Water treatment plants and building services need to throttle water in DN65 pipes from a control room. Many of these pipes run overhead or in damp pits, where nobody can easily turn a handle. They need an electric modulating butterfly valve: a wafer valve with a quarter-turn actuator, a positioner that follows a 4–20 mA command, and a handheld infrared remote for setting it from the floor.

The valve must stay where it is when the power fails, and be movable by hand with a tool that is kept on it. Its position must be readable without power. The actuator must come off while the pipe is under pressure, and must also fit other valves with standard pads. Condensation is normal. The command changes a few times an hour. Mains isolation is provided outside.

| Need | Target or limit |
|---|---|
| Yearly volume | 3000 |
| Pipe | EN 1092 DN65 PN16 flanges, four M16 on 145 mm, 45 mm apart |
| Pressure | water, 16 bar across the shut valve |
| Torque | 50 N m rated; the valve may need 39 N m at most |
| Stroke | 90° in 35 s or less |
| Disc position | within 3 % of the stroke |
| Supply | 220 V single phase, down to 10 % below |
| Signals | 4–20 mA command and feedback; a volt-free contact at each end |
| Hand effort | 50 N or less |
| Actuator mounting | ISO 5211 F05 and F07, 14 mm square |
| Enclosure | IP67 |
| Size | 270 mm along the pipe, 160 mm across, 380 mm high |
| Mass | 7.5 kg without the remote |

## Design

**What the water and the hand put in**

At 16 bar a 63 mm disc carries 1.6 × π/4 × 63² = 5.0 kN, or 2.5 kN at each stem. Bearing friction at 0.15 then takes 5000 × 0.0063 × 0.15 = 4.7 N m, so most of the 39 N m is left for the rubber seat.

The hardest load worked out so far comes from the hand. A 5 mm hex key has an arm of about 115 mm, and 50 N on it is 5.75 N m. Through the final gearing that becomes 79 N m at the output, more than the 63 N m that the motor gives at its rated load. Shaft, stops and stem are checked at 79 N m. The motor's breakdown torque must still be asked of its maker: above 1.25 times the rated torque it would load them harder in a jam, and they must be sized for that.

**Holding still without power, yet turning by hand**

A train of spur gears alone would be efficient, but needs a brake and a way to release it. Two worms in series would hold, but the first would lock the second against the hand key. I use one worm at the output end, with three spur stages before it. The worm's 4.4° lead angle is below the 6.1° friction angle of its 20° flanks at a friction of 0.10, so it holds. The key turns the worm directly and back-drives only the spur gears and the rotor.

The ratio is 38 × (70/17)² × (75/18) = 2685. A 1320 rpm motor gives 2.95°/s, or 30.5 s a stroke. Its 10 W is 0.072 N m. With 0.90 for the spur gears, 0.42 for the worm and 0.86 for the bushes, the output gets 63 N m. At 10 % under voltage, torque falls with the square, to 51 N m.

**Fitting the motor beside the worm**

Worm and motor in line would take 75 + 78 mm, plus 28 mm of gears: 181 mm across, against 160 allowed. Turned along the pipe, the same 181 mm and the 83 mm control box make 264 mm, which fits but is 27 mm longer than with the motor beside the worm. So the motor lies parallel to the worm, and the spur gears join them under a side cover.

The motor barrel's wall then stands 20 mm from the output axis, where a full worm wheel of 31 mm radius would hit it. A quarter turn needs only part of a wheel, so I use a 14-tooth sector. It is investment-cast in bronze, with a throat that wraps the worm.

At 50 N m the worm's thrust is 50/(0.86 × 0.0286) = 2.0 kN, in either direction. A double-row angular contact bearing takes it, held between a shoulder in the case and the gear plate. The worm's tail slides in a small ball bearing.

**Where the positioner goes**

On top, the control box would raise the height from 345 to about 420 mm and hide the dial. On a side it would break the width limit. It goes on the end of the case, facing along the pipe.

**A valve that keeps its stem**

The body is sand-cast ductile iron, machined for seat and stems. The moulded NBR seat is 48 mm wide and is squeezed to 45 by the flanges, so it seals them too. The disc is investment-cast 316.

Beside the disc, each stem runs in bronze over 16 mm: 2500/(12.6 × 16) = 12 MPa. The upper stem carries a clip trapped under a washer and a retaining ring in the pad, so the actuator can come off under pressure. Its 9 mm square is the weakest section: 50 000/(0.208 × 8.96³) = 334 MPa in shear. It is 420 stainless, hardened and tempered. A sleeve adapts it to the actuator's 14 mm socket.

**Knowing where the disc is**

A potentiometer on the motor would miss the play in the gears, so it is driven from the output. Moulded gears of 45 and 17 teeth spread 90° over 238° of its track. Four cams work four switches: two break the motor's circuits at the ends, and two give the end contacts 3° earlier. The dial on the same shaft needs no power.

Two M6 screws meet flats on the steel output shaft, 9.5 mm from its axis. At 79 N m a screw carries 8.3 kN, or 660 MPa under its 4 mm tip. That calls for pre-hardened 42CrMo4, yielding at about 750 MPa.

**Keeping water and mains in their places**

Case, top cover, gear cover, box base and box cover are A380 die castings. At 3000 a year the dies are used enough, and aluminium keeps the load on the pipe down. The process asks for draft, cored thick places and machining stock on the joint faces.

Flat NBR gaskets seal the four joints. Steel spacer rings at the screws fix their squeeze at 25 %, from 2 to 1.5 mm or from 1 to 0.75 mm. O-rings, a shaft seal, cable glands, a silicone key mat, a bonded display window and sealing washers close the rest. A 7 W heater behind a thermostat is there to keep condensation off.

The mains cable enters by the lower gland and rises in a well, walled off from the worm, to a terminal strip. The signal cable enters by the upper gland and goes straight to the main board, so the 4–20 mA loops never share the strip with mains. No cable crosses a moving joint.

**Made, bought and put together**

Shafts, bushes and worm are turned; the spur gears are turned and hobbed. Gear plate and switch deck are laser-cut, with their bores machined in one holding. Stator, rotor, bearings, the spur gears' bushes, switches, potentiometer, glands, seals and fasteners are bought.

The valve is built first. In the case, the output shaft and sector go in from above, followed by the deck. The worm is screwed into mesh from the side, then come rotor, gear plate, gears and cover. Switches, wiring and control box follow. Four screws join the actuator to the valve.

For service, the lower stem sits behind a retaining ring and has an M5 thread to draw it out when the seat is changed. The key slides out of a spring clip on the case.

**Check against the brief**

- Volume: the processes suit 3000 a year; not costed.
- Pipe and mounting: met. The slots take M16 on 145 mm; the case has F05 and F07 threads and a 14 mm square.
- 16 bar and 39 N m: to be tested; seat friction decides.
- 50 N m: met by calculation at 220 V, with 63. Not shown at low voltage: the 51 there rests on a friction of 0.10, hence on the right grease. At 0.12 about 45 N m is left, still above 39 but short of 50. To be tested; if it falls short, the motor must give a ninth more torque, as a slicker grease would endanger the holding, which needs a friction above 0.07.
- Stroke: met, 30.5 s.
- Disc position: the sensing gears have 0.45° of play and the three square fits about 1.4°, together 2.1 %. At 39 N m the stem's 120 mm between its squares also twist by 39 000 × 120/(80 000 × 2474) = 0.024 rad, or 1.5 %, and the two squares, counted at half their length, by about 0.6 % more. With the positioner's zero at one end of the play that would make 4.2 %, so it is set in the middle, on the assembled valve. Half the play, 1.0 %, and 2.1 % of twist still make 3.1 %, before tolerances and the electronics. Missed at that torque; with 1.2 % kept for those two, within 3 % below about 14 N m, to be tested. Before release the upper stem must grow to 16 mm with 11 mm squares. Still to be worked out for it are the disc's hub, the bushes and seals, and the neck, which the heads of the four screws pass by only 0.6 mm. Half of the 1.8 % of play that remains and 0.9 % of twist then make 1.8 %, which leaves 1.2 % for tolerances and the electronics, to be tested.
- Supply, signals and remote: provided; to be tested.
- Hand effort: 39/(38 × 0.42 × 0.86) = 2.8 N m, or 25 N, plus the drag of the spur gears and the rotor. Met by calculation.
- Holding without power: met by calculation; vibration is to be tested.
- Position readable without power, and hand tool kept on the actuator: met.
- Actuator off under pressure: met with the disc shut. The stem is held in, but an open disc can swing in the flow and slam shut. So a label on each side of the neck, just under the four screws, tells the fitter to shut the valve before loosening them, or to stop the flow if it won't shut.
- IP67: to be tested.
- Condensation: not shown. How far the heater warms the case above the air outside has to be worked out, and tested in the damp.
- Size: met, 237 × 144 × 345 mm.
- Mass: met on estimates of 5.9 to 6.4 kg; to be weighed.

The model doesn't have the stem's change due before release yet: it still has the thinner upper stem with its smaller squares, and the disc's hub and neck that fit it.

Three weak spots remain. The hand drive has no slip clutch, so 50 N against a jammed disc puts 528 MPa of shear in the stem's square. Its hardening must be controlled for a yield above 915 MPa, until the 11 mm squares bring the shear down to 289 MPa. The motor is guarded from overheating only by a thermal cut-out, which suits a few moves an hour but not constant hunting, so before release the positioner must get a dead band, which has to fit into the 1.2 % left for tolerances and the electronics, and a limit on its starts. And the worm loses more than half of the power.

design.py (build123d, millimetres) builds the pieces and their assembly, and ends with product, the parts list, where each made piece names the folder of its shop programs. Its other words: bodies: what moves as one, the first standing still; joins: how the copies of a body hold; joints: a tree, each at 0 in the pose drawn; loose: taken away before the rest moves; stops: copies that meet at the end of a range; couples: gears, screws, belts and cables; followers: pushed along until they touch; cables: drawn only; order: each copy with the way it comes from, and how far; show: about six seconds of the product at work; stands: false if it is held, hung or bolted down; mounted: what a wall, door or bench holds; beside: lies by the product; yearly: how many are made in a year; spec: the ratings, loads, sizes and flows of such a product; drives: what moves each axis. Part 1 of 4:

FILE: design.py
"""Wafer butterfly valve PN16 under a 50 N m quarter-turn actuator with a 4-20 mA positioner and its remote."""

import functools
import math

from build123d import *


PIPE_Z = 74  # pipe axis above the foot of the body
PAD_TOP, PAD_T, PAD_D = 150, 10, 72  # ISO 5211 F05 pad
F05, F07 = 50, 70  # ISO 5211 bolt circles
FACE_TO_FACE, RING_D, BAND_D = 45, 97, 100
EAR_T, EAR_W, EAR_TIP, EAR_WEB = 9, 35, 92, 55
SLOT_W, SLOT_FROM, SLOT_TO = 19, 58, 84.5  # M16 bolts of EN 1092 DN65 PN16 flanges, on 145
NECK_X, NECK_Y, NECK_D, NECK_RIB, NECK_BLEND = 30, 20.5, 27, 30, 2.5
BLOCK_Y, BLOCK_FROM, BLOCK_TO = 28, 100, 131
PANEL_W, PANEL_FROM, PANEL_TO = 15, 59, 99
LABEL_W, LABEL_H, LABEL_T = 20, 21, 0.3  # a warning on each side of the neck, under the pad's screws
COLLAR_D, PAD_RELIEF, PAD_CHAMFER, RING_FACE_D = 37, 4, 0.8, 94
TONGUE_D, TONGUE_W, RECESS_D = 73, 34, 85  # the seat's bed
SEAT_W, SEAT_D, SEAT_MOUTH, SEAT_SQUEEZE = 48, 84, 65, 0.8
DISC_D, DISC_HALF, DISC_RIB, DISC_HUB = 63, 30, 18, 20
STEM_D, STEM_SQUARE, STEM_OUT, SQUARE_FROM = 12.6, 9, 19, 12  # ISO 5211 9 mm square
STEM_BORE, STEM_BUSH_L, STEM_PLAY = 15, 16, 0.15
STEM_PASSAGE, BUSH_SHOULDER, BUSH_RELIEF, NECK_BUSH_D, FOOT_BORE = 13, 38.5, 15.5, 16.5, 16  # the bores step down to each bush's seat and shoulder
SEAL_BORE, SEAL_FLOOR, INSERT_L, INSERT_FLANGE = 17, 131.6, 7, 2.8
PAD_RECESS_D, PAD_RECESS, FOOT_RECESS_D, FOOT_RECESS, SEAL_LEAD = 22, 7.8, 20, 1, 0.8
LOWER_FOOT, LOWER_HEAD, LOWER_SEAT, PULLER_TAP = -63.5, 8.8, 12.5, (5, 8)
CIRCLIP_GROOVE, PAD_GROOVE, PAD_GROOVE_Z = (16.8, 1.1), (23, 1.1), PAD_TOP - 1.5  # DIN 472, 16 x 1 and 22 x 1
IRON_STOCK = 2

# ---------------------------------------------------------------- case (heights from the pad)
PAD_Z = PIPE_Z + PAD_TOP
STOCK = 0.5  # on the machined faces of die castings
HALF_W, CASE_END, CASE_TOP, CASE_BOTTOM, WALL = 39, -71, 82, 6, 4
BOX_END, TAIL_TIP, TAIL_CLIP, MID = 42, 83, 18.5, 42
TAIL_TOP = 2 * MID - CASE_BOTTOM
BOSS_W, SOCKET, SOCKET_DEPTH = 66, 14, 20  # ISO 5211 F05 and F07, 14 mm square
FIN_PITCH, FIN_GAP, FIRST_GAP, FIN_GAPS, BARREL_R = 8.5, 4.6, -32, 8, 31
GLAND_X, GLAND_Z = -52, (24.5, 58.5)  # M16 x 1.5
STOP_X, STOP_Z, STOP_FACE, STOP_GAP = 9.5, 32.5, 13, 0.04
HUB_TOP, LOWER_BUSH_D, DECK_Z, PLATE_T = 18, 32, 60, 6.35
DECK_TOP = DECK_Z + PLATE_T
DECK_SCREWS = [(18.5, 17), (-21, -29.7), (18.5, -17), (-21, 29.7)]  # the first two have dowel sleeves
PLATE_SCREWS = [(-46, 61), (26, 20), (-46, 23), (26, 64)]  # the first two have dowel sleeves
GEAR_COVER_SCREWS = [(x, MID + s * z) for x, z in ((-65, 17), (63, 30.5)) for s in (1, -1)]
BASE_SCREWS = [(s * 29.5, z) for s in (1, -1) for z in (17.5, 66)]
PORT_HALF, PORT_FROM, PORT_TO = 23.5, 24, 75.5  # cable way into the control box
LEAD_HOLE, LEAD_SLEEVE_Z, CAPACITOR_POSTS, CAPACITOR_Z = (31, 22), 62.5, [(28, -20), (28, 8)], 76
SLEEVE_D, POST_D, STOP_PAD, STOP_WEB, STOP_PAD_TOP = 6, 8, 8.2, 6.6, 54
SLEEVE_SEAT = (SLEEVE_D, 3.2), (SLEEVE_D - 0.2, 3.8)  # reamed and drilled: diameter and depth
GUARD_X, GUARD_T, DEFLECTOR, DEFLECTOR_TOP = -52.5, 4.2, ((-39, -31), (-52.5, -9)), 30  # the walls between the worm and the cable well
THRUST_PAD_Y, TAIL_PAD_Y = 21.5, -29.4
LAND_RIB_X, LAND_RIBS = -57.8, ((-1, 30.5), (1, 28))  # at their feet: side, and distance from the middle

# ---------------------------------------------------------------- drive
WORM_MODULE, WORM_D, WHEEL_TEETH, WHEEL_Z = 1.5, 19.5, 38, (MID - 6, MID + 6)
LEAD_ANGLE = math.degrees(math.asin(WORM_MODULE / WORM_D))
WORM_LEAD = math.pi * WORM_MODULE / math.cos(math.radians(LEAD_ANGLE))
WHEEL_D = WHEEL_TEETH * WORM_LEAD / math.pi
WORM_THREAD, WORM_BACKLASH = 34, 0.22
MOTOR_MODULE, MOTOR_TEETH, FIRST_TEETH = 0.6, 18, 75  # the first spur stage
MODULE, PINION_TEETH, GEAR_TEETH, BACKLASH = 0.7, 17, 70, 0.06  # the second and the third
FIRST_STAGE, STAGE = FIRST_TEETH / MOTOR_TEETH, GEAR_TEETH / PINION_TEETH
WORM_X = -(WHEEL_D + WORM_D) / 2
SECOND_X = WORM_X + MODULE * (PINION_TEETH + GEAR_TEETH) / 2
FIRST_X = SECOND_X + MODULE * (PINION_TEETH + GEAR_TEETH) / 2
MOTOR_X = FIRST_X + MOTOR_MODULE * (MOTOR_TEETH + FIRST_TEETH) / 2
STATOR_D, STACK, WINDING, ROTOR_D, CORE_SEAT = 54, 36, 10, 28, 8
MOTOR_BEARING, THRUST_BEARING, TAIL_BEARING = (6, 15, 5), (10, 30, 14), (8, 19, 6)  # 696, 3200, 698
MOTOR_REAR, WAVE_GAP, WORM_REAR, WORM_END = -34, 0.8, -36, 68.8
THRUST_Y = HALF_W - THRUST_BEARING[2]
THRUST_PRESS = 0.012  # m5 seat, on which the thrust bearing's inner ring turns with the worm
GEAR_W, PINION_W, GEAR_SEAT, AXLE_D, AXLE_BUSH_D, AXLE_BUSH_L, AXLE_L = 5, 10.3, 10, 5, 7, 16, 26
AXLE_JOURNAL = AXLE_D - 0.06  # the presses close a gear's bush by up to 0.045, which leaves 0.045 to 0.07 of play
PINION_L = GEAR_W + 0.3 + PINION_W
PINION_Y = HALF_W + PLATE_T + 0.5
WORM_GEAR_END, HAND_HEX, HAND_DEPTH = 50.6, 5, 7  # socket for the ISO 2936 5 mm key
WORM_KEY, WORM_KEY_Y, WORM_KEY_DEPTH = (3, 8), 44.5, 1.8  # DIN 6885 A, width and length
WORM_NUT = (10, 0.75, 16, 5)  # ISO 4035: thread, pitch, across flats and height
LOWER_JOURNAL, UPPER_JOURNAL, UPPER_BUSH_D, STOP_COLLAR_D = 28, 16, 20, 36
SECTOR_SQUARE, SECTOR_CORNERS, SECTOR_HUB, SECTOR_RIM = 18, 24, 34, 31.1
SECTOR_FROM, SECTOR_TO = WHEEL_Z[0], 58.3
RUN, PRESS, K5, N6, SLIP = 0.04, 0.03, 0.006, 0.01, 0.01  # play of running fits; interference of press fits and of a bearing's tight ring; play of its sliding ring
BUSH_PRESS, CLOSE_IN, STATOR_PRESS = 0.06, 0.05, 0.07  # a pressed bush closes in; the stator stays tight in the warm case
UPPER_RUN = 0.07  # the deck closes the upper bush, and the pressed cam shaft swells its journal
MOTOR_SEAT = MOTOR_BEARING[1] + SLIP
LEAD, SMALL_LEAD = 0.4, 0.3  # chamfers that lead in
EDGE_BREAK = 0.3  # on the machined edges of case and valve body that a hand meets
MOTOR_RPM, RATIO = 1320, WHEEL_TEETH * STAGE**2 * FIRST_STAGE

# ---------------------------------------------------------------- position sensing
CAM_SHAFT_D, CAM_SHAFT_FROM, CAM_SHAFT_TO, CAM_SHAFT_FLAT = 8, 56, 112, 3
CAM_R, CAM_LIFT, CAM_NOSE, CAM_T, CAM_Z = 7, 3, 5, 6.4, 67.35
SWITCH_HOLES, LEVER_PIVOT, LEVER_L, ROLLER_R = [(-10.75, 23.2), (-1.25, 23.2)], (-14.5, 14.7), 15, 2.4
FEEDBACK_MODULE, FEEDBACK_TEETH, FEEDBACK_BACKLASH, FEEDBACK_Z, FEEDBACK_W = 0.8, 45, 0.07, 96.5, 3.5
POT_X, POT_FLAT_Z, POT_FLAT_L = -FEEDBACK_MODULE * (FEEDBACK_TEETH + PINION_TEETH) / 2, FEEDBACK_Z - 1.3, 6
BRACKET_T, BRACKET_W, BRACKET_H, BRACKET_WEB, BRACKET_FOOT = 1.52, 20, 22, -15, -25.8
BRACKET_SCREWS = [(POT_X + s * 5, -21) for s in (1, -1)]
HEATER_AT, HEATER_HOLES, HEATER_H, THERMOSTAT_AT = (-1, -21.5), [(-7.14, -7.94), (7.14, 7.94)], 9.9, (16.5, 5)  # the holes of a 10 W aluminium-housed resistor
STRIP_X, STRIP_Y, STRIP_PITCH, STRIP_HOLE, EARTH_AT, SERRATED_T, LUG_T = -47, 4, 5.08, 15.7, (-33.5, 20.5), 0.5, 0.8
STRIP_SCREWS, POT_TURN = [(STRIP_X, STRIP_Y + s * STRIP_HOLE) for s in (1, -1)], 35

# ---------------------------------------------------------------- covers
GASKET_T, GASKET_GAP, THIN_GASKET_T, THIN_GASKET_GAP, COVER_WALL = 2, 1.5, 1, 0.75, 3  # NBR sheet of 60 Shore A, ISO 3302-1 class ST1
LARGE_SPACER, SMALL_SPACER, SPACER_GRIP = (5.2, 7), (4.2, 6), 0.2  # rings that sit tight in the gaskets' holes and set their squeeze
LID_RELIEF, LOCK_WASHER, KNURLS = 1.6, (5.3, 8.5, 1), 36
LID_FROM, LID_TOP, LID_SEAT, LID_START, LID_NOTCH = CASE_TOP + GASKET_GAP, 114, 94.5, -70.5, (12, 13)
LID_SCREWS = [(x, s * 34.5) for x in (LID_START + 4.5, BOX_END - 4.5) for s in (1, -1)]
BEZEL_D, BEZEL_H, BEZEL_BORE, BEZEL_SEAT, BEZEL_PCD, BEZEL_NOTCH = 50.5, 5.8, 30, 3, 42, 5.6
BEZEL_BOSS_D, BEZEL_Z, BEZEL_ANGLES = 52, LID_TOP + 1.2, (45, 165, 285)
BEZEL_SCREWS = [(BEZEL_PCD / 2 * math.cos(math.radians(a)), BEZEL_PCD / 2 * math.sin(math.radians(a))) for a in BEZEL_ANGLES]
SIGHT_D, WINDOW_D, WINDOW_T, DIAL_D, DIAL_T = 27, 35.6, 2, 24, 1.21
BEZEL_RECESS_D = WINDOW_D + 1.6  # with room for the window's gate mark
GEAR_COVER_FROM, GEAR_COVER_TO, HAND_BOSS_TO = HALF_W + THIN_GASKET_GAP, 67, 72
SHAFT_SEAL = (9, 18, 4)
SHAFT_SEAL_Y, AXLE_BOSS_Y, CAP_TAB = 64.5, 62.1, (24, 11)
BOX_HALF, BOX_MID, BOX_HALF_H, BOX_NOTCH = 50, 53, 45, (10, 12)
BASE_FROM, BASE_BACK, BASE_RIM, NECK_FLOOR = CASE_END - THIN_GASKET_GAP, -83, -99.5, -75
NECK_HALF, NECK_FROM, NECK_TO = 37, 10, 80
BASE_GASKET_INSET, BASE_GASKET_BAND = 0.4, 4
BOX_EARTH, EARTH_TAP = (-82, 0, 17.5), (4, 6)
HOOD_FROM, HOOD_SEAT, HOOD_FRONT, HOOD_PAD, HOOD_BLEND = BASE_RIM - GASKET_GAP, -107.5, -150.5, -153.5, 1.2
BOX_SCREWS = [(s * 44.5, BOX_MID + t * 39.5) for s in (1, -1) for t in (1, -1)]
PANE_W, PANE_H, PANE_Z, PANE_X, PANE_T = 57, 33.5, 68.3, -151.3, 2
KEYPAD_W, KEYPAD_H, KEYPAD_Z, KEYPAD_T = 70, 27.5, 26.2, 0.91
KEYPAD_SCREWS = [(s * 32, t * 10.5) for s in (1, -1) for t in (1, -1)]
BUTTON_D, BUTTONS, MAT_W, MAT_H, MAT_BED = 9.5, (-18.5, 0, 18.5), 54, 18, 0.8
MAIN_BOARD_X, MAIN_POSTS = -97, [(s * 33, z) for s in (1, -1) for z in (28, 77)]
DISPLAY_BOARD_X, DISPLAY_POSTS = -140, [(s * y, z) for s in (1, -1) for y, z in ((37, 70), (10, 39.5))]
BOARD_T = 1.6
MAIN_PLUGS = {"pot": (-36, 67.5), "signal": (-19.5, 59.5), "motor": (19, 76), "mains": (36.5, 67.5), "display": (-24, 17.5)}
RIBBON = ["+5V", "GND", "SCL", "SDA", "KEY_MODE", "KEY_UP", "KEY_DOWN", "IR", "LAMP_OPEN", "LAMP_SHUT"]
DISPLAY_PLUG, DISPLAY_HEADER = (-22, 48), 83
RATING_PLATE, RATING_AT, WIRING_PLATE, WIRING_X, FOIL_T = (50, 27), (-13.3, 65.5), (24, 50), -45, 0.46
KEY_Z, KEY_TIP, KEY_LONG, KEY_SHORT = 44, -64, 118, 33  # ISO 2936, 5 mm, long ball-end pattern
CLIP_T, CLIP_FOOT = 0.46, (16.5, 25.5, 5)  # the foot: half its width, its lower edge and its corners' radius
SADDLE_X, SADDLE_R, SADDLE_EDGE, SADDLE_LIP = (-23, 21), 3.3, 1.4, 86
DIMPLE_X, DIMPLE_R, DIMPLE_DEPTH = -18, 2.5, 0.55
STOP_SEAL_T, CLIP_PRELOAD, CLIP_BEND = 1, 0.2, 4 * CLIP_T
CLIP_Y, KEY_Y = -HALF_W - STOP_SEAL_T, -HALF_W - HAND_HEX / 2  # the clip's foot lies on the stop screws' seals, and the key on the case

# ---------------------------------------------------------------- remote
REMOTE_W, REMOTE_L, REMOTE_H, REMOTE_R, REMOTE_WALL = 44, 124, 7, 7, 1.5
REMOTE_AT, REMOTE_TURN = (-62, 152), -19
REMOTE_KEYS, REMOTE_KEY_D = [(-12.5, 30), (12.5, 30), (0, 15), (-12.5, 0), (12.5, 0)], 10
REMOTE_PEGS, REMOTE_BOARD_Z = [(s * 16, y) for s in (1, -1) for y in (-26, 15, 48)], 5.4
REMOTE_FLOOR = 1.2
DOOR_W, DOOR_H, BEAM_Z = 26, 4.1, 3.8  # the slot for the cell's tray
CELL, CELL_CAP, CELL_IN = (20, 3.2), (17.6, 0.5), 13.5  # CR2032, its minus cap, and its middle behind the slot's mouth
CELL_Y = CELL_IN - REMOTE_L / 2
CELL_FEET = {"plus": (10, CELL_Y + 13.5), "minus": (0, CELL_Y - 7)}  # where the two contacts are soldered
PLUS_PRELOAD, MINUS_PRELOAD = 0.7, 0.5  # they take up the tray's play and the smallest cell of IEC 60086

# by thread: the hole that a screw passes; pitch and tap drill; blind holes: thread, and depth of the full thread
CLEARANCE = {3: 3.4, 4: 4.5, 5: 5.5, 6: 6.6}
THREADS = {2: (0.4, 1.6), 2.5: (0.45, 2.05), 3: (0.5, 2.5), 4: (0.7, 3.3), 5: (0.8, 4.2), 6: (1, 5), 8: (1.25, 6.8), 16: (1.5, 14.5)}
LID_TAP, BOX_TAP, BASE_TAP, GEAR_COVER_TAP, DECK_TAP, PLATE_TAP = (5, 9), (5, 9.5), (4, 7.1), (4, 8.5), (4, 11), (4, 10.8)
F05_TAP, F07_TAP, BEZEL_TAP, BOARD_TAP, KEYPAD_TAP, CAPACITOR_TAP, DIAL_TAP = (6, 10.5), (8, 11), (2.5, 6), (3, 7.5), (2.5, 6), (4, 7.5), (3, 6)
UP, DOWN, PLUS_X, MINUS_X, PLUS_Y, MINUS_Y = (0, 0, 1), (0, 0, -1), (1, 0, 0), (-1, 0, 0), (0, 1, 0), (0, -1, 0)
ON_FLOOR = (Align.CENTER, Align.CENTER, Align.MIN)


# ================================================================ sketches and features
def level(z):
    return Plane.XY.offset(z)


def side(y):
    """Sketch plane with x and z; its normal is -y."""
    return Plane.XZ.offset(-y)


def end(x):
    """Sketch plane with y and z; its normal is +x."""
    return Plane.YZ.offset(x)


def polar(r, angle):
    return r * math.cos(math.radians(angle)), r * math.sin(math.radians(angle))


def bolt_circle(d):
    return [polar(d / 2, a) for a in (45, 135, 225, 315)]


def outline(corners):
    """A sketch through corners (u, v) or (u, v, radius)."""
    with BuildSketch() as sketch:
        Polygon(*[c[:2] for c in corners], align=None)
        for u, v, radius in (c for c in corners if len(c) > 2 and c[2]):
            fillet(sketch.vertices().sort_by_distance((u, v, 0))[0], radius)
    return sketch.sketch


def rectangle(u0, u1, v0, v1, radius=0):
    return outline([(u0, v0, radius), (u1, v0, radius), (u1, v1, radius), (u0, v1, radius)])


def centred(w, h, radius=0, at=(0, 0)):
    return rectangle(at[0] - w / 2, at[0] + w / 2, at[1] - h / 2, at[1] + h / 2, radius)


def notched(u0, u1, v0, v1, notch, outer, inner):
    """A rectangle whose corners step in by notch, to clear the screws."""
    a, b = notch
    return outline([(u0 + a, v0, outer), (u1 - a, v0, outer), (u1 - a, v0 + b, inner), (u1, v0 + b, outer), (u1, v1 - b, outer), (u1 - a, v1 - b, inner),
                    (u1 - a, v1, outer), (u0 + a, v1, outer), (u0 + a, v1 - b, inner), (u0, v1 - b, outer), (u0, v0 + b, outer), (u0 + a, v0 + b, inner)])


def prism(plane, sketch, depth, taper=0, edge=0):
    """The sketch extruded from the plane, with draft, and with its far edge rounded."""
    with BuildPart() as part:
        extrude(sketch, abs(depth), dir=UP)
        if taper:
            draft(part.faces().sort_by(Axis.Z)[1:-1], Plane.XY, taper)
        if edge:
            fillet(part.faces().sort_by(Axis.Z)[-1].edges(), edge)
    return plane.location * (part.part if depth > 0 else part.part.mirror(Plane.XY))


def turned(profile, at=(0, 0, 0), way=UP):
    """A solid of revolution through (diameter, height) or (diameter, height, radius)."""
    with BuildPart() as part:
        revolve(Plane.XZ * outline([(p[0] / 2, *p[1:]) for p in profile]), Axis.Z)
    return Plane(at, z_dir=way).location * part.part


def peg(at, way, d, length, taper=0, edge=0):
    """A round boss or core pin, d across at its tip and wider toward its root."""
    return turned([(0, 0), (d + 2 * length * math.tan(math.radians(taper)), 0), (d, length, edge), (0, length)], at, way)


def holes(places, way, *steps, lead=0, point=False):
    """A stepped hole at each place; steps are (diameter, depth), lead is the chamfer at its mouth, point a drill's."""
    first, last = steps[0], steps[-1]
    profile, depth = [(0, -1), (first[0] + 2 * lead, -1), *([(first[0] + 2 * lead, 0), (first[0], lead)] if lead else [])], None
    for d, to in steps:
        profile += [(d, to)] if depth is None else [(d, depth), (d, to)]
        depth = to
    profile.append((0, depth + point * last[0] / 2 * math.tan(math.radians(20))))
    hole = turned(profile)
    return [Plane(at, z_dir=way).location * hole for at in places]


def bores(*args, **words):
    """Cuts such holes in the piece that is being built."""
    add(holes(*args, **words), mode=Mode.SUBTRACT)


def drill_depth(thread, depth):
    return round(depth + 1.6 * THREADS[thread][0], 1)


def tapped(places, way, tap, first=(), lead=0):
    """A blind tapped hole at each place, below the steps named first."""
    return holes(places, way, *first, tap, (THREADS[tap[0]][1], drill_depth(*tap)), lead=lead, point=True)


def half_tooth(r, module, teeth, backlash, helix=0, shift=0):
    """Half the angle that an involute tooth of 20 degrees takes up at this radius; shift is in millimetres."""
    slant, flank = math.cos(math.radians(helix)), math.tan(math.radians(20))
    pitch, pressure = module * teeth / 2 / slant, math.atan(flank / slant)
    involute = lambda a: math.tan(a) - a
    return math.degrees(math.pi / 2 / teeth + (shift * flank - backlash / 2) / pitch + involute(pressure) - involute(math.acos(min(pitch * math.cos(pressure) / r, 1))))


@functools.cache
def gear_outline(module, teeth, backlash):
    """Spur teeth, one of them centred on +x."""
    pitch = module * teeth / 2
    base, tip, root = pitch * math.cos(math.radians(20)), pitch + module, pitch - 1.25 * module
    half = lambda r: half_tooth(r, module, teeth, backlash)
    foot, step = max(base, root), 360 / teeth
    radii = (foot, (foot + tip) / 2, tip)
    with BuildLine() as tooth:
        ThreePointArc(*[polar(r, -half(r)) for r in radii])
        ThreePointArc(polar(tip, -half(tip)), (tip, 0), polar(tip, half(tip)))
        ThreePointArc(*[polar(r, half(r)) for r in radii[::-1]])
        ThreePointArc(polar(root, half(foot)), polar(root, step / 2), polar(root, step - half(foot)))
        if foot > root:
            Line(polar(foot, half(foot)), polar(root, half(foot)))
            Line(polar(root, step - half(foot)), polar(foot, step - half(foot)))
    with BuildSketch() as sketch:
        add(Face(Wire([edge.rotate(Axis.Z, k * step) for k in range(teeth) for edge in tooth.edges()])))
    return sketch.sketch


def d_shape(d, flat):
    """A round section with one flat, so far from the axis toward +x."""
    with BuildSketch() as sketch:
        Circle(d / 2)
        with Locations((flat + d / 2, 0)):
            Rectangle(d, 2 * d, mode=Mode.SUBTRACT)
    return sketch.sketch


def slot(length, width, at=(0, 0), angle=0):
    with BuildSketch() as sketch:
        with Locations(at):
            SlotOverall(length, width, rotation=angle)
    return sketch.sketch


def link(a, b, width):
    """A slot whose round ends lie about two places."""
    return slot(math.dist(a, b) + width, width, ((a[0] + b[0]) / 2, (a[1] + b[1]) / 2), math.degrees(math.atan2(b[1] - a[1], b[0] - a[0])))


def disk(d, at=(0, 0)):
    with BuildSketch() as sketch:
        with Locations(at):
            Circle(d / 2)
    return sketch.sketch


def hexagon(across_flats, angle=0):
    with BuildSketch() as sketch:
        RegularPolygon(across_flats / 2, 6, major_radius=False, rotation=angle)
    return sketch.sketch


def groove(d, start, width):
    return turned([(d, start), (d + 6, start), (d + 6, start + width), (d, start + width)])


def chamfered(d, length, lead):
    """The profile of a round with a chamfer at each end; a negative lead opens a bore's mouths."""
    return [(d - 2 * lead, 0), (d, abs(lead)), (d, length - abs(lead)), (d - 2 * lead, length)]


# ================================================================ valve
def ear_plate():
    """One half of the band round the ring with its four slotted ears."""
    with BuildSketch() as plan:
        Circle(BAND_D / 2)
        Rectangle(70, 2 * EAR_WEB)
        with PolarLocations(EAR_TIP / 2, 4, 45):
            SlotOverall(EAR_TIP, EAR_W)
        corners = plan.vertices()
        fillet([v for v in corners if abs(abs(v.Y) - EAR_WEB) < 0.01], 7)
        fillet([v for v in plan.vertices() if abs(math.hypot(v.X, v.Y) - BAND_D / 2) < 0.01 and abs(v.Y) > 5], 16)
    with BuildPart() as part:
        add(prism(Plane.XY, plan.sketch, EAR_T / 2, 3))
        add([prism(level(EAR_T / 2), slot(SLOT_TO - SLOT_FROM + 0.5, SLOT_W + 0.5, polar((SLOT_FROM + SLOT_TO) / 2, a), a), -EAR_T, 3) for a in (45, 135, 225, 315)], mode=Mode.SUBTRACT)
        fillet(part.faces().sort_by(Axis.Z)[-1].edges(), 1.5)
    return end(0).location * part.part


def neck_block(width, depth):
    flank = [(width / 2 - 4.5, BLOCK_FROM, 3), (width / 2, BLOCK_FROM + 4.5, 3), (width / 2, BLOCK_TO - 4.5, 3), (width / 2 - 4.5, BLOCK_TO, 3)]
    return prism(end(0), outline(flank + [(-y, z, r) for y, z, r in flank[::-1]]), depth, 1.5, 1.8)


def valve_body_casting():
    half, neck_top = FACE_TO_FACE / 2 + IRON_STOCK, PAD_TOP - PAD_T / 2
    with BuildPart() as part:
        add(turned([(0, half), (RING_D - 1.2, half), (RING_D - 0.2, EAR_T / 2 + 2.5, 3), (BAND_D - 1.5, EAR_T / 2 - 1), (BAND_D - 1.5, 0), (0, 0)], way=PLUS_X))
        add(prism(end(0), rectangle(-NECK_Y / 2, NECK_Y / 2, -PIPE_Z, neck_top, 3), NECK_X / 2, 1.5, 2))
        fillet([edge for edge in part.edges(Select.NEW) if edge.center().X > 0.01], NECK_BLEND)
        add([ear_plate(), prism(end(0), rectangle(-NECK_RIB / 2, NECK_RIB / 2, 0.8 - PIPE_Z, neck_top, 3), 4, 6, 1.5), neck_block(BLOCK_Y, NECK_X / 2), neck_block(BLOCK_Y + 4.5, 4.2)])
        add(prism(end(NECK_X / 2), rectangle(-PANEL_W / 2, PANEL_W / 2, PANEL_FROM, PANEL_TO, 2), -1.2, 30), mode=Mode.SUBTRACT)
        add(peg((0, 0, 0), UP, PAD_D, PAD_TOP + 5) & prism(end(0), rectangle(-PAD_D, PAD_D, PAD_TOP - PAD_T - 2.3, PAD_TOP + 2.8), PAD_D / 2 + 1, 1.2))
        mirror(about=Plane.YZ)
        add(turned([(0, 0.2 - PIPE_Z), (NECK_D, 0.9 - PIPE_Z, 1.5), (NECK_D, neck_top), (0, neck_top)]))
        core = TONGUE_D - 2 * IRON_STOCK
        add(turned([(0, half), (core, half), (core - 1.8, 0), (core, -half), (0, -half)], way=PLUS_X), mode=Mode.SUBTRACT)
    return part.part


BUSH_TOP, NECK_BUSH_Z = BUSH_SHOULDER + STEM_BUSH_L, SEAL_FLOOR - STEM_BUSH_L
UPPER_BORES = [(d, PAD_TOP - z) for d, z in ((SEAL_BORE, SEAL_FLOOR), (NECK_BUSH_D, NECK_BUSH_Z), (BUSH_RELIEF, BUSH_TOP), (STEM_BORE, BUSH_SHOULDER), (STEM_PASSAGE, TONGUE_D / 2 - 2))]  # diameter and depth
LOWER_BORES = [(d, PIPE_Z - z) for d, z in ((FOOT_BORE, BUSH_TOP), (STEM_BORE, BUSH_SHOULDER), (STEM_PASSAGE, TONGUE_D / 2 - 2))]


def make_valve_body():
    half, under = FACE_TO_FACE / 2, PAD_TOP - PAD_T
    bed = [(0, 0), (TONGUE_D, 0), (TONGUE_D, TONGUE_W / 2), (RECESS_D, TONGUE_W / 2), (RECESS_D, half), (RING_FACE_D, half), (RING_FACE_D + 6, half - 3), (RING_FACE_D + 6, half + 5), (0, half + 5)]
    with BuildPart() as part:
        add(valve_body_casting())
        add([turned(bed, way=way) for way in (PLUS_X, MINUS_X)], mode=Mode.SUBTRACT)
        add([peg((0, 0, PAD_TOP), UP, PAD_D + 2, 5), turned([(COLLAR_D, under), (PAD_D + 2, under), (PAD_D + 2, under - PAD_RELIEF), (COLLAR_D, under - PAD_RELIEF)]),
             *holes([(x, y, PAD_TOP) for x, y in bolt_circle(F05)], DOWN, (CLEARANCE[6], PAD_T + 1))], mode=Mode.SUBTRACT)
        add([turned([(PAD_D - 2 * PAD_CHAMFER, 0), (PAD_D + 2, 0), (PAD_D + 2, PAD_CHAMFER + 1)], (0, 0, z), way) for z, way in ((under, UP), (PAD_TOP, DOWN))], mode=Mode.SUBTRACT)
        bores([(0, 0, PAD_TOP)], DOWN, (PAD_RECESS_D, PAD_RECESS), *UPPER_BORES, lead=LEAD)
        bores([(0, 0, -PIPE_Z)], UP, (FOOT_RECESS_D, FOOT_RECESS), *LOWER_BORES)
        add([peg((0, 0, PAD_GROOVE_Z), DOWN, *PAD_GROOVE), peg((0, 0, LOWER_FOOT), DOWN, *CIRCLIP_GROOVE)], mode=Mode.SUBTRACT)
        # lead-ins for the two O-rings
        bores([(0, 0, FOOT_RECESS - PIPE_Z)], UP, (FOOT_BORE, 2), lead=SEAL_LEAD)
        bores([(0, 0, PAD_TOP - PAD_RECESS)], DOWN, (SEAL_BORE, 2), lead=SEAL_LEAD)
    return part.part


def make_seat():
    bore, land = DISC_D - 2 * SEAT_SQUEEZE, DISC_HALF - SEAT_SQUEEZE
    half = [(bore, 6), (SEAT_MOUTH, SEAT_W / 2, 1), (SEAT_D, SEAT_W / 2, 1.2), (SEAT_D, TONGUE_W / 2), (TONGUE_D, TONGUE_W / 2)]
    with BuildPart() as part:
        add(turned(half + [(d, -x, *r) for d, x, *r in half[::-1]], way=PLUS_X))
        for way in (UP, DOWN):
            add(turned([(0, land), (DISC_HUB + 2, land), (DISC_HUB + 6, land + 4), (0, land + 4)], way=way))
        add(peg((0, 0, -SEAT_D / 2), UP, STEM_D - 1.2, SEAT_D), mode=Mode.SUBTRACT)
    return part.part


def disc_casting(stock=0.6):
    top = DISC_HALF + stock
    with BuildPart() as part:
        add(turned([(0, 4.5), (DISC_D - 8, 3.5), (DISC_D, 1.2, 0.8), (DISC_D, -1.2, 0.8), (DISC_D - 8, -3.5), (0, -4.5)], way=PLUS_X))
        Box(DISC_D, DISC_D + 2, 2 * top, mode=Mode.INTERSECT)
        half = [(DISC_RIB, DISC_HALF - 5), (DISC_HUB, DISC_HALF - 3.5), (DISC_HUB, top)]
        add(turned([(0, -top), *[(d, -z) for d, z in half[::-1]], *half, (0, top)]))
    return part.part


DISC_BORES, SQUARE_LEAD = ((LOWER_SEAT, DISC_HALF + SQUARE_FROM - 2), (STEM_SQUARE + 0.3, 2 * DISC_HALF + 1)), 1.5


def make_disc():
    with BuildPart() as part:
        add(disc_casting())
        Box(DISC_D, DISC_D + 2, 2 * DISC_HALF, mode=Mode.INTERSECT)
        bores([(0, 0, -DISC_HALF)], UP, *DISC_BORES, lead=LEAD)
        bores([(0, 0, DISC_HALF)], DOWN, (DISC_BORES[1][0], 3), lead=SQUARE_LEAD)
        add(prism(level(SQUARE_FROM - 2), centred(STEM_SQUARE, STEM_SQUARE), DISC_HALF), mode=Mode.SUBTRACT)
    return part.part


# The upper stem can't blow out: its clip lies between the insert and a washer, under a retaining ring in the pad (EN 593).
CLIP_Z = PAD_TOP - PAD_RECESS + INSERT_FLANGE + 0.1
STEM_SHOULDER, STEM_TOP, STEM_FLATS = PAD_TOP + 0.5, PAD_TOP + STEM_OUT, STEM_SQUARE - RUN
STEM_GROOVE = (10, 1.25)  # DIN 6799 10
# It goes through the seals and the seat on polished lead-ins (ISO 3601-2), at its tip and behind the disc's square.
# Two short ones, at the upper shoulder and the clip's groove, spare a seal that is renewed from above
STEM_LEAD_ANGLE, STEM_LEAD_D, STEM_EASED_D, STEM_NOSE = 18, 11, 12.1, 1
STEM_LEAD, STEM_EASE = ((STEM_D - d) / 2 / math.tan(math.radians(STEM_LEAD_ANGLE)) for d in (STEM_LEAD_D, STEM_EASED_D))
STEM_TIP = [(STEM_LEAD_D - 2 * STEM_NOSE, SQUARE_FROM), (STEM_LEAD_D, SQUARE_FROM + STEM_NOSE), (STEM_D, SQUARE_FROM + STEM_NOSE + STEM_LEAD)]
DISC_WAIST = [(STEM_D, DISC_HALF - 1.5), (STEM_LEAD_D, DISC_HALF - 0.5), (STEM_LEAD_D, DISC_HALF), (STEM_D, DISC_HALF + STEM_LEAD)]
CLIP_WAIST, SHOULDER_WAIST = ([(STEM_D, z - STEM_EASE), (STEM_EASED_D, z), (STEM_EASED_D, z + 0.5), (STEM_D, z + 1)] for z in (CLIP_Z, STEM_SHOULDER))
STEM_HEAD = [(STEM_D, STEM_TOP - 1.8), (STEM_D - 3.6, STEM_TOP)]


def make_upper_stem():
    with BuildPart() as part:
        add(turned([(0, SQUARE_FROM), *STEM_TIP, *DISC_WAIST, *CLIP_WAIST, *SHOULDER_WAIST, *STEM_HEAD, (0, STEM_TOP)]))
        add(groove(STEM_GROOVE[0], CLIP_Z, STEM_GROOVE[1]), mode=Mode.SUBTRACT)
        for z, depth in ((DISC_HALF, -20), (STEM_SHOULDER, 20)):
            add(prism(level(z), centred(20, 20) - centred(STEM_FLATS, STEM_FLATS), depth), mode=Mode.SUBTRACT)
    return part.part


LOWER_STEM = [(FOOT_BORE - 1.2, LOWER_FOOT), (FOOT_BORE - 0.2, LOWER_FOOT + 0.5), (FOOT_BORE - 0.2, LOWER_FOOT + LOWER_HEAD), (STEM_D, LOWER_FOOT + LOWER_HEAD), (STEM_D, -DISC_HALF - 1),
              (LOWER_SEAT - RUN, -DISC_HALF - 0.5), (LOWER_SEAT - RUN, -15), (LOWER_SEAT - 1.6, -12)]
LOWER_TIP = LOWER_STEM[-1][1]
LOWER_GROOVE = (12.7, LOWER_FOOT + 3, 2.7)  # diameter, start and width, for an O-ring 12.5 x 2


def make_lower_stem():
    """It slides into the disc, and a screw in its head draws it out when the seat is changed."""
    with BuildPart() as part:
        add(turned([(0, LOWER_FOOT), *LOWER_STEM, (0, LOWER_TIP)]))
        add([groove(*LOWER_GROOVE), *tapped([(0, 0, LOWER_FOOT)], UP, PULLER_TAP)], mode=Mode.SUBTRACT)
    return part.part


def bush_outside(seat):
    """Each end has a nose that leads in, and passes the reamer's run-out down to the shoulder."""
    nose = [(seat - 0.7, 0), (seat - 0.55, 0.6), (seat + BUSH_PRESS, 1.1)]
    return nose + [(d, STEM_BUSH_L - z) for d, z in nose[::-1]]


STEM_BUSH_BORE = chamfered(STEM_D + STEM_PLAY, STEM_BUSH_L, -SMALL_LEAD)


def make_stem_bush():
    with BuildPart() as part:
        add(turned(bush_outside(STEM_BORE) + STEM_BUSH_BORE[::-1]))
    return part.part


def make_neck_bush():
    with BuildPart() as part:
        add(turned(bush_outside(NECK_BUSH_D) + STEM_BUSH_BORE[::-1]))
    return part.part


INSERT_OUTSIDE = [(SEAL_BORE - 0.8, -INSERT_L), (SEAL_BORE + 0.05, -INSERT_L + 0.6), (SEAL_BORE + 0.05, 0), (PAD_RECESS_D - 0.5, 0), (PAD_RECESS_D - 0.5, INSERT_FLANGE)]
INSERT_BORE, DUST_RECESS = STEM_D + 0.2, (15.5, 2.4)  # for an O-ring 12.42 x 1.78


def make_stem_insert():
    with BuildPart() as part:
        add(turned([(0, -INSERT_L), *INSERT_OUTSIDE, (0, INSERT_FLANGE)]))
        bores([(0, 0, INSERT_FLANGE)], DOWN, DUST_RECESS, (INSERT_BORE, 12))
    return part.part


PLUG_BARB = 2.4


def make_bottom_plug():
    with BuildPart() as part:
        add(turned([(0, 0), (FOOT_BORE + 0.08, 0), (FOOT_BORE + 0.08, PLUG_BARB), (FOOT_BORE + 0.6, PLUG_BARB), (FOOT_BORE - 0.5, 7), (FOOT_BORE - 3.2, 7), (FOOT_BORE - 3.5, 1.5, 0.7), (0, 1.5)]))
    return part.part


ADAPTER_D, ADAPTER_L, ADAPTER_FLATS = 18.5, 18, SOCKET - RUN
ADAPTER_OUTSIDE, ADAPTER_BORE = chamfered(ADAPTER_D, ADAPTER_L, 0.8), chamfered(STEM_SQUARE + 0.3, ADAPTER_L, -0.8)


def make_adapter():
    with BuildPart() as part:
        add(turned(ADAPTER_OUTSIDE + ADAPTER_BORE[::-1]))
        add(prism(level(0), centred(ADAPTER_FLATS, ADAPTER_FLATS), ADAPTER_L), mode=Mode.INTERSECT)
        add(prism(level(0), centred(STEM_SQUARE, STEM_SQUARE), ADAPTER_L), mode=Mode.SUBTRACT)
    return part.part


# ================================================================ case
def tail_corners(inset=0, radius=2):
    """The eight-sided end round the motor, from below to above."""
    flat, tip, clip = TAIL_TIP - TAIL_CLIP - inset * math.tan(math.radians(22.5)), TAIL_TIP - inset, TAIL_CLIP + inset * math.tan(math.radians(22.5))
    return [(flat, CASE_BOTTOM + inset, radius), (tip, CASE_BOTTOM + clip, radius), (tip, TAIL_TOP - clip, radius), (flat, TAIL_TOP - inset, radius)]


def barrel():
    return peg((MOTOR_X, -HALF_W - 5, MID), PLUS_Y, 2 * BARREL_R, 2 * HALF_W + 10)


def fin_gap():
    """The air between two cooling fins, drafted up and down from the motor's axis."""
    with BuildPart() as gap:
        add([prism(level(z), rectangle(x, TAIL_TIP + 9, -FIN_GAP / 2, FIN_GAP / 2, 2), MID - z, 1.5) for x, z in ((BOX_END + 1.5, TAIL_TOP + 1), (BOSS_W / 2 + 0.3, CASE_BOTTOM - 1))])
        add(barrel(), mode=Mode.SUBTRACT)
    return gap.part


def case_opening(inset=0):
    """The case's mouth under the top cover, between its four corner columns."""
    x0, x1, y = CASE_END + WALL + inset, BOX_END - WALL - inset, HALF_W - WALL - inset
    half = [(x0, -25.5 + inset, 2.2), (-60.8 + inset, -25.5 + inset, 3), (-60.8 + inset, -y, 2.2), (30 - inset, -y, 2.2), (30 - inset, -27 + inset, 3), (x1, -27 + inset, 2.2)]
    return half + [(x, -v, r) for x, v, r in half[::-1]]


def land_ribs(inset=0):
    """They stand on the pads beside the two slim columns, and widen the land that the top gasket seals on."""
    return [rectangle(LID_SCREWS[0][0], LAND_RIB_X - inset, *sorted((s * (y + inset), s * (HALF_W + 2))), 2.2 - inset) for s, y in LAND_RIBS]


def case_room():
    """The hollow that holds the worm drive: what the die's core forms from above."""
    floor, sump, wall_x = CASE_BOTTOM + WALL, WALL + STOCK, MOTOR_X - BARREL_R + 0.5
    half = [(14.4, -40, 2), (14.4, STOP_PAD - HALF_W, 2), (6.5, STOP_PAD - HALF_W, 8), (3, -SECTOR_RIM - 0.3, 8)]  # it gives way to the sector's rim
    stop_pad = half + [(-x, y, r) for x, y, r in half[::-1]]
    with BuildPart() as room:
        add(prism(level(CASE_TOP + STOCK), outline(case_opening()), floor - CASE_TOP - STOCK, 0.7, 1))
        add(prism(level(floor + 1), centred(BOSS_W - 2 * WALL, BOSS_W - 2 * WALL, 3), sump - floor - 1, 4, 1.2))
        with BuildSketch() as partition:
            with Locations((MOTOR_X, MID)):
                Circle(MOTOR_X - wall_x)
            Polygon((wall_x - 0.55, 0), (BOX_END, 0), (BOX_END, MID), (wall_x, MID), align=None)
        add(prism(side(HALF_W), partition.sketch, 2 * HALF_W), mode=Mode.SUBTRACT)
        # pads for the worm's two bearings and the glands, and for the stop screws
        add([prism(level(0), rectangle(-66, -26, 26.7, 40, 3), 70, 0.7, 1), prism(level(0), rectangle(-32, -21, 27.2, 40), DECK_Z - 3, 0.7),
             prism(level(0), rectangle(-66, -40, -40, -30.4, 3), 70, 0.7, 1), prism(level(0), rectangle(-50, -21, -40, -30.9), 54.5, 0.7),
             prism(level(0), outline(stop_pad), STOP_PAD_TOP, 0.7, 1), prism(level(0), rectangle(-20, 24, -40, STOP_WEB - HALF_W), STOP_PAD_TOP - 1, 0.7),
             prism(level(MID + 3), rectangle(20.8, 36, 25.2, 40, 3), 25.5, 1, 1)], mode=Mode.SUBTRACT)
        add([prism(level(0), rib, CASE_TOP + 1, 0.7) for rib in land_ribs()], mode=Mode.SUBTRACT)
        thrust_pad = [(-58, 40), (-58, 25, 2), (-53, THRUST_PAD_Y, 2), (-23.2, THRUST_PAD_Y, 2), (-19.5, 25.2, 2), (-19.5, 40)]
        tail_pad = [(-50.5, -40), (-26, -40), (-26, TAIL_PAD_Y - 2), (-29.5, TAIL_PAD_Y, 3), (-50.5, TAIL_PAD_Y, 2)]
        add([prism(level(0), outline(thrust_pad), DECK_Z - 0.5, 0.7), prism(level(0), outline(tail_pad), 54, 0.7)], mode=Mode.SUBTRACT)
        # a low wall under the worm turns the mains cable into the well along the end wall, and a tall one shuts the worm off from that well
        add([prism(level(0), link(*DEFLECTOR, GUARD_T - 0.2), DEFLECTOR_TOP, 0.7), prism(level(0), link(DEFLECTOR[1], (GUARD_X, THRUST_PAD_Y + 3), GUARD_T), DECK_Z - 3, 0.7)], mode=Mode.SUBTRACT)
        # hub of the output, ribs for the two ISO 5211 bolt circles, and posts for the deck and the capacitor
        add([peg((0, 0, 0), UP, LOWER_BUSH_D + 8, HUB_TOP + STOCK, 2), *[prism(level(0), slot(28, 15, polar(28.5, a), a), HUB_TOP - 0.5, 2, 1) for a in (45, 135, 225, 315)], prism(level(0), rectangle(8, 22, -18, 18), HUB_TOP - 1),
             *[prism(level(0), slot(2 * POST_D + 2.8, POST_D + 1.4, (x, y + math.copysign(POST_D / 2 + 0.7, y)), 90), DECK_Z - 1, 0.7) for x, y in DECK_SCREWS if x < 0],
             *[peg((x, y, 0), UP, POST_D, DECK_Z + STOCK, 0.7) for x, y in DECK_SCREWS if x > 0], *[peg((x, y, DECK_Z - 2), UP, POST_D - 0.45, 2 + STOCK, 2) for x, y in DECK_SCREWS if x < 0],
             *[peg((x, y, 52), UP, 8, CAPACITOR_Z - 52, 1.2, 0.5) for x, y in CAPACITOR_POSTS]], mode=Mode.SUBTRACT)
    return room.part


def motor_room():
    rear, d = WALL - HALF_W, MOTOR_BEARING[1]
    return turned([(0, rear + 2), (d - 1.4, rear + 2), (d - 1, MOTOR_REAR + 5), (d + 6, MOTOR_REAR + 5, 0.8), (d + 6.6, rear, 1), (STATOR_D - 3, rear, 2), (STATOR_D - 2.4, 0.5 - STACK / 2), (STATOR_D - 1.6, 0.5 - STACK / 2),
                   (STATOR_D - 0.6, STACK / 2), (STATOR_D + 0.8, STACK / 2 + 2), (STATOR_D + 1.6, HALF_W + 1), (0, HALF_W + 1)], (MOTOR_X, 0, MID), PLUS_Y)


def port():
    return rectangle(-PORT_HALF, PORT_HALF, PORT_FROM, PORT_TO, 4)


def case_slots():
    """They core out the heavy places round the boss from below."""
    rib = [prism(level(CASE_BOTTOM), rectangle(x0, x1, -37, -33.1, 1), depth, 1) for x0, x1, depth in ((21.5, 31.5, 16.3), (-41, -18.8, 14))]
    x, y = bolt_circle(F07)[0]
    pins = [peg((x, -y, -STOCK), UP, 5.2, 25, 1.3), peg((x, y - 1, -STOCK), UP, 3.1, 23, 1.3), *[peg((-66, s * 33.3, CASE_BOTTOM), UP, 3.6, 6.5, 3) for s in (1, -1)]]
    return [prism(level(-1), rectangle(23, 30, -18.5, 18.5, 2.5), 32, 1.5) - barrel(), prism(level(-1), rectangle(19.3, 27, -13, 13, 2.5), 14.5, 2), *rib, *pins]


def case_port():
    return prism(end(CASE_END - 1), port(), WALL + 3, 3)


def case_corner():
    x = CASE_END - STOCK
    return prism(level(CASE_BOTTOM), outline([(x, -HALF_W), (x + 2.8, -HALF_W), (x, 2.8 - HALF_W)]), CASE_TOP + STOCK - CASE_BOTTOM)


def case_pockets():
    """They core out the thick wall behind the gear plate."""
    middle, outer = [(-29, 24.5), (-39.5, 22), (-39.5, 11)], [(-42.5, 11), (-42.5, 17.5), (-51.5, 17.5), (-51.5, 28.5)]
    deep = [outline([(x, z, 1.5) for x, z in corners]) for corners in ([*middle, (-32.5, 11), (-29.5, 17), (-22.5, 17), (-22.5, 29)], [*outer, (-55.5, 29), (-55.5, 11)])]
    plans = [outline([(x, z, 1.8) for x, z in corners]) for corners in ([*middle, (-19.5, 11), (-19.5, 33)], [*outer, (-60, 30), (-60, 11)])]
    plans += [rectangle(*corners, 1.8) for corners in ((-66, -56.5, 32.5, 51.5), (-60, -51.5, 54.5, 66), (-40.5, -29, 60.5, 66), (21, 37, 10.3, 14.5))]
    return [*[prism(side(HALF_W + 1), plan, 14.5, 2.2, 0.8) for plan in deep], *[prism(side(HALF_W + 1), plan, 8, 4, 0.8) for plan in plans], peg((-21.5, HALF_W + 1, 53.5), MINUS_Y, 4.5, 6.5, 4)]


def column_pocket():
    """It cores out the corner column beside the glands, under the base gasket."""
    return prism(end(CASE_END - 1), rectangle(-34, -28, 22, 61.5, 2), 7.5, 4, 0.8)


def lead_hole():
    return peg((*LEAD_HOLE, CASE_TOP), DOWN, 7, CASE_TOP - 52, 1.5)

def case_casting():
    x0, y1, top = CASE_END - STOCK, HALF_W + STOCK, CASE_TOP + STOCK
    low, tip_low, tip_high, high = tail_corners()
    profile = [(x0, CASE_BOTTOM), low, (TAIL_TIP - 0.4, *tip_low[1:]), (TAIL_TIP, MID), (TAIL_TIP - 0.4, *tip_high[1:]), high, (BOX_END + 0.3, TAIL_TOP, 0.8), (BOX_END, top), (x0, top)]
    with BuildPart() as part:
        add(prism(side(y1), outline(profile), y1 + HALF_W))
        add(case_corner(), mode=Mode.SUBTRACT)
        add(prism(level(CASE_BOTTOM), centred(BOSS_W, BOSS_W, 4), -CASE_BOTTOM - STOCK, 2))
        gap = fin_gap()
        add([*[Location((0, FIRST_GAP + k * FIN_PITCH, 0)) * gap for k in range(FIN_GAPS)], *case_slots()], mode=Mode.SUBTRACT)
        add([case_room(), motor_room(), case_port(), *case_pockets(), column_pocket(), lead_hole()], mode=Mode.SUBTRACT)
    return part.part


MOTOR_SEATS = (STATOR_D, HALF_W + STACK / 2), (MOTOR_SEAT, HALF_W - MOTOR_REAR + WAVE_GAP)  # diameter and depth
WORM_SEATS = (THRUST_BEARING[1] + SLIP, THRUST_BEARING[2]), (24.5, HALF_W - THRUST_PAD_Y + 0.5), (TAIL_BEARING[1] - N6, HALF_W - WORM_REAR), (15, HALF_W - WORM_REAR + 0.5)
MOTOR_MOUTH, TAIL_MOUTH, TAIL_LEAD = (MOTOR_X, MOTOR_REAR + MOTOR_BEARING[2], MID), (WORM_X, TAIL_PAD_Y - 0.3, MID), 0.7
HUB_FACE_D, POST_FACE_D, GLAND_THREAD, STOP_THREAD, FIN_THREAD = LOWER_BUSH_D + 5, POST_D + 0.5, (16, 13), (6, 10), (4, 11)


def make_case():
    on_deck, on_side = [(x, y, DECK_Z) for x, y in DECK_SCREWS], [(x, HALF_W, z) for x, z in PLATE_SCREWS]
    round_gears = [(x, HALF_W, z) for x, z in GEAR_COVER_SCREWS]
    with BuildPart() as part:
        add(case_casting())
        add(prism(level(0), rectangle(CASE_END, TAIL_TIP + 1, -HALF_W - 1, HALF_W), CASE_TOP), mode=Mode.INTERSECT)
        # from above and below: the output's seat, the deck's posts, and the threads of the top cover and the valve
        add([*holes([(0, 0, HUB_TOP + 1)], DOWN, (HUB_FACE_D, 1), (LOWER_BUSH_D, HUB_TOP + 2)), *[peg(at, UP, POST_FACE_D, CASE_TOP) for at in on_deck],
             *tapped(on_deck[:2], DOWN, DECK_TAP, SLEEVE_SEAT, SMALL_LEAD), *tapped(on_deck[2:], DOWN, DECK_TAP), *tapped([(x, y, CASE_TOP) for x, y in LID_SCREWS], DOWN, LID_TAP),
             *tapped([(*CAPACITOR_POSTS[0], CAPACITOR_Z)], DOWN, CAPACITOR_TAP),
             *tapped([(x, y, 0) for x, y in bolt_circle(F05)], UP, F05_TAP), *tapped([(x, y, 0) for x, y in bolt_circle(F07)], UP, F07_TAP)], mode=Mode.SUBTRACT)
        # from the sides: the motor's and the worm's seats, and the threads of gear plate, gear cover, glands, stops and control box
        add([*holes([(MOTOR_X, HALF_W, MID)], MINUS_Y, *MOTOR_SEATS), *holes([(WORM_X, HALF_W, MID)], MINUS_Y, *WORM_SEATS, lead=LEAD),
             *tapped(on_side[:2], MINUS_Y, PLATE_TAP, SLEEVE_SEAT, SMALL_LEAD), *tapped(on_side[2:], MINUS_Y, PLATE_TAP), *tapped(round_gears[:2], MINUS_Y, GEAR_COVER_TAP), *holes(round_gears[2:], MINUS_Y, FIN_THREAD),
             *holes([(GLAND_X, -HALF_W, z) for z in GLAND_Z], PLUS_Y, GLAND_THREAD), *holes([(s * STOP_X, -HALF_W, STOP_Z) for s in (1, -1)], PLUS_Y, STOP_THREAD),
             *tapped([(CASE_END, y, z) for y, z in BASE_SCREWS], PLUS_X, BASE_TAP)], mode=Mode.SUBTRACT)
        # lead-ins for the output's bush and for the two blind bearing seats
        bores([(0, 0, HUB_TOP)], DOWN, (LOWER_BUSH_D, 2), lead=LEAD)
        bores([MOTOR_MOUTH], MINUS_Y, (MOTOR_SEAT, 2), lead=LEAD)
        bores([TAIL_MOUTH], MINUS_Y, (WORM_SEATS[2][0], 2), lead=TAIL_LEAD)
    return part.part


# ================================================================ covers and gaskets
def lid_outline(inset=0, outer=2.5, inner=5, notch=LID_NOTCH):
    return notched(LID_START + inset, BOX_END - inset, inset - HALF_W, HALF_W - inset, notch, outer, inner)


def lid_reliefs():
    """The corners stand clear of the gasket's ears."""
    return [prism(level(LID_FROM - STOCK), centred(13.8, 13.8, 3.9, (x + math.copysign(3, x), y + math.copysign(3, y))), LID_RELIEF + STOCK, 5) for x, y in LID_SCREWS]


def top_cover_casting():
    foot, roof = LID_FROM - STOCK, LID_TOP - COVER_WALL
    with BuildPart() as part:
        add(prism(level(foot), lid_outline(), LID_TOP - foot, 1.2, 1.2))
        add(prism(level(foot), rectangle(LID_START, BOX_END, -HALF_W, HALF_W, 2), LID_SEAT - foot, 1.2, 0.6))
        add(prism(level(foot), lid_outline(COVER_WALL, 3, 7), roof - foot, 1.5, 1.5), mode=Mode.SUBTRACT)
        add(prism(level(foot), lid_outline(COVER_WALL + 0.3, 3, 4.5, (8, 9.5)), LID_SEAT - COVER_WALL - foot, 2.5, 1), mode=Mode.SUBTRACT)
        add(lid_reliefs(), mode=Mode.SUBTRACT)
        add(turned([(0, LID_TOP - 1), (BEZEL_BOSS_D + 6, LID_TOP - 1), (BEZEL_BOSS_D + 6, LID_TOP), (BEZEL_BOSS_D + 1, LID_TOP, 1.2), (BEZEL_BOSS_D - 0.4, BEZEL_Z, 0.6), (0, BEZEL_Z)]))
        add([peg((x, y, roof + 1), DOWN, 6.5, 6, 2, 0.8) for x, y in BEZEL_SCREWS])
        add(peg((0, 0, roof - 1), UP, SIGHT_D, COVER_WALL + 3, 3), mode=Mode.SUBTRACT)
        add(turned([(30.2, BEZEL_Z), (30.5, BEZEL_Z - 1.2), (34.3, BEZEL_Z - 1.2), (34.6, BEZEL_Z)]), mode=Mode.SUBTRACT)  # for an O-ring 31 x 1.5
    return part.part


def make_top_cover():
    with BuildPart() as part:
        add(top_cover_casting())
        split(bisect_by=level(LID_FROM))
        bores([(x, y, LID_SEAT) for x, y in LID_SCREWS], DOWN, (CLEARANCE[5], 12))
        add(tapped([(x, y, BEZEL_Z) for x, y in BEZEL_SCREWS], DOWN, BEZEL_TAP), mode=Mode.SUBTRACT)
    return part.part


def gasket(outside, inside, screws, spacer, thickness):
    """A flat gasket with an ear round each screw's spacer ring."""
    with BuildSketch() as plan:
        add(outside)
        add(inside, mode=Mode.SUBTRACT)
        with Locations(screws):
            Circle(spacer[1] / 2 + 2.3)
            Circle((spacer[1] - SPACER_GRIP) / 2, mode=Mode.SUBTRACT)
    return prism(Plane.XY, plan.sketch, thickness)


def make_top_gasket():
    with BuildPart() as part:
        add(gasket(rectangle(LID_START - 0.4, BOX_END + 0.4, -HALF_W - 0.4, HALF_W + 0.4, 2), outline(case_opening()) - land_ribs(1), LID_SCREWS, LARGE_SPACER, GASKET_T))
    return part.part


def make_bezel():
    with BuildPart() as part:
        add(turned([(BEZEL_RECESS_D, 0), (BEZEL_D, 0), (BEZEL_D - 0.2, 2.2, 0.8), (BEZEL_D - 6.5, BEZEL_H, 0.8), (BEZEL_BORE + 3, BEZEL_H, 1), (BEZEL_BORE, WINDOW_T + 1.5), (BEZEL_BORE, WINDOW_T), (BEZEL_RECESS_D - 0.2, WINDOW_T)]))
        for a, at in zip(BEZEL_ANGLES, BEZEL_SCREWS):
            add([prism(level(BEZEL_H + 1), link(at, polar(BEZEL_D, a), BEZEL_NOTCH), BEZEL_SEAT - BEZEL_H - 1, 3), peg((*at, BEZEL_SEAT), DOWN, 2.8, BEZEL_SEAT, 2)], mode=Mode.SUBTRACT)
    return part.part


def make_indicator_window():
    top = BEZEL_H - 1
    with BuildPart() as part:
        add(turned([(SIGHT_D - 1.5, 0), (WINDOW_D, 0), (WINDOW_D - 0.1, WINDOW_T), (BEZEL_BORE - 0.5, WINDOW_T), (BEZEL_BORE - 0.9, top, 2), (0, top), (0, top - WINDOW_T), (SIGHT_D - 1.9, top - WINDOW_T, 0.8)]))
        add(prism(level(top - WINDOW_T), outline([(-6, 0), (-11.5, 1.5), (-11.5, -1.5)]), -0.5, 5))  # index for the dial
    return part.part


DIAL_TICKS = [(polar(7 if a % 45 == 0 else 9, 180 - a), polar(11.3, 180 - a)) for a in range(0, 91, 9)]


def make_dial():
    with BuildPart() as part:
        Cylinder(DIAL_D / 2, DIAL_T, align=ON_FLOOR)
        Hole(1.7)
        for a, b in DIAL_TICKS:
            with Locations(Location(((a[0] + b[0]) / 2, (a[1] + b[1]) / 2, DIAL_T), math.degrees(math.atan2(a[1], a[0])))):
                Box(math.dist(a, b), 0.15, 0.6, mode=Mode.SUBTRACT)
    return part.part


def gear_cover_outline(inset=0, radius=5):
    x = CASE_END + 0.5 + inset
    return outline([(x, CASE_BOTTOM + inset, radius), *tail_corners(inset + 0.001, radius), (x, TAIL_TOP - inset, radius)])


def gear_cover_casting():
    foot, roof = GEAR_COVER_FROM - STOCK, GEAR_COVER_TO - COVER_WALL
    with BuildPart() as part:
        add(prism(side(foot), gear_cover_outline(), foot - GEAR_COVER_TO, 1.2, 1))
        add(prism(side(foot), gear_cover_outline(COVER_WALL + 0.2, 3), foot - roof, 1.5, 1.5), mode=Mode.SUBTRACT)
        add([peg((x, roof + 1, z), MINUS_Y, 7.8, roof + 1 - foot, 1) for x, z in GEAR_COVER_SCREWS])
        add([turned([(0, AXLE_BOSS_Y - STOCK), (10, AXLE_BOSS_Y - STOCK), (10.6, roof + 1), (12, roof + 1), (11, GEAR_COVER_TO + 2, 1), (0, GEAR_COVER_TO + 2)], (x, 0, MID), PLUS_Y) for x in (FIRST_X, SECOND_X)])
        add(turned([(0, AXLE_BOSS_Y), (22, AXLE_BOSS_Y, 0.8), (22.6, roof + 1), (26, roof + 1), (25, HAND_BOSS_TO, 0.8), (0, HAND_BOSS_TO)], (WORM_X, 0, MID), PLUS_Y))
    return part.part
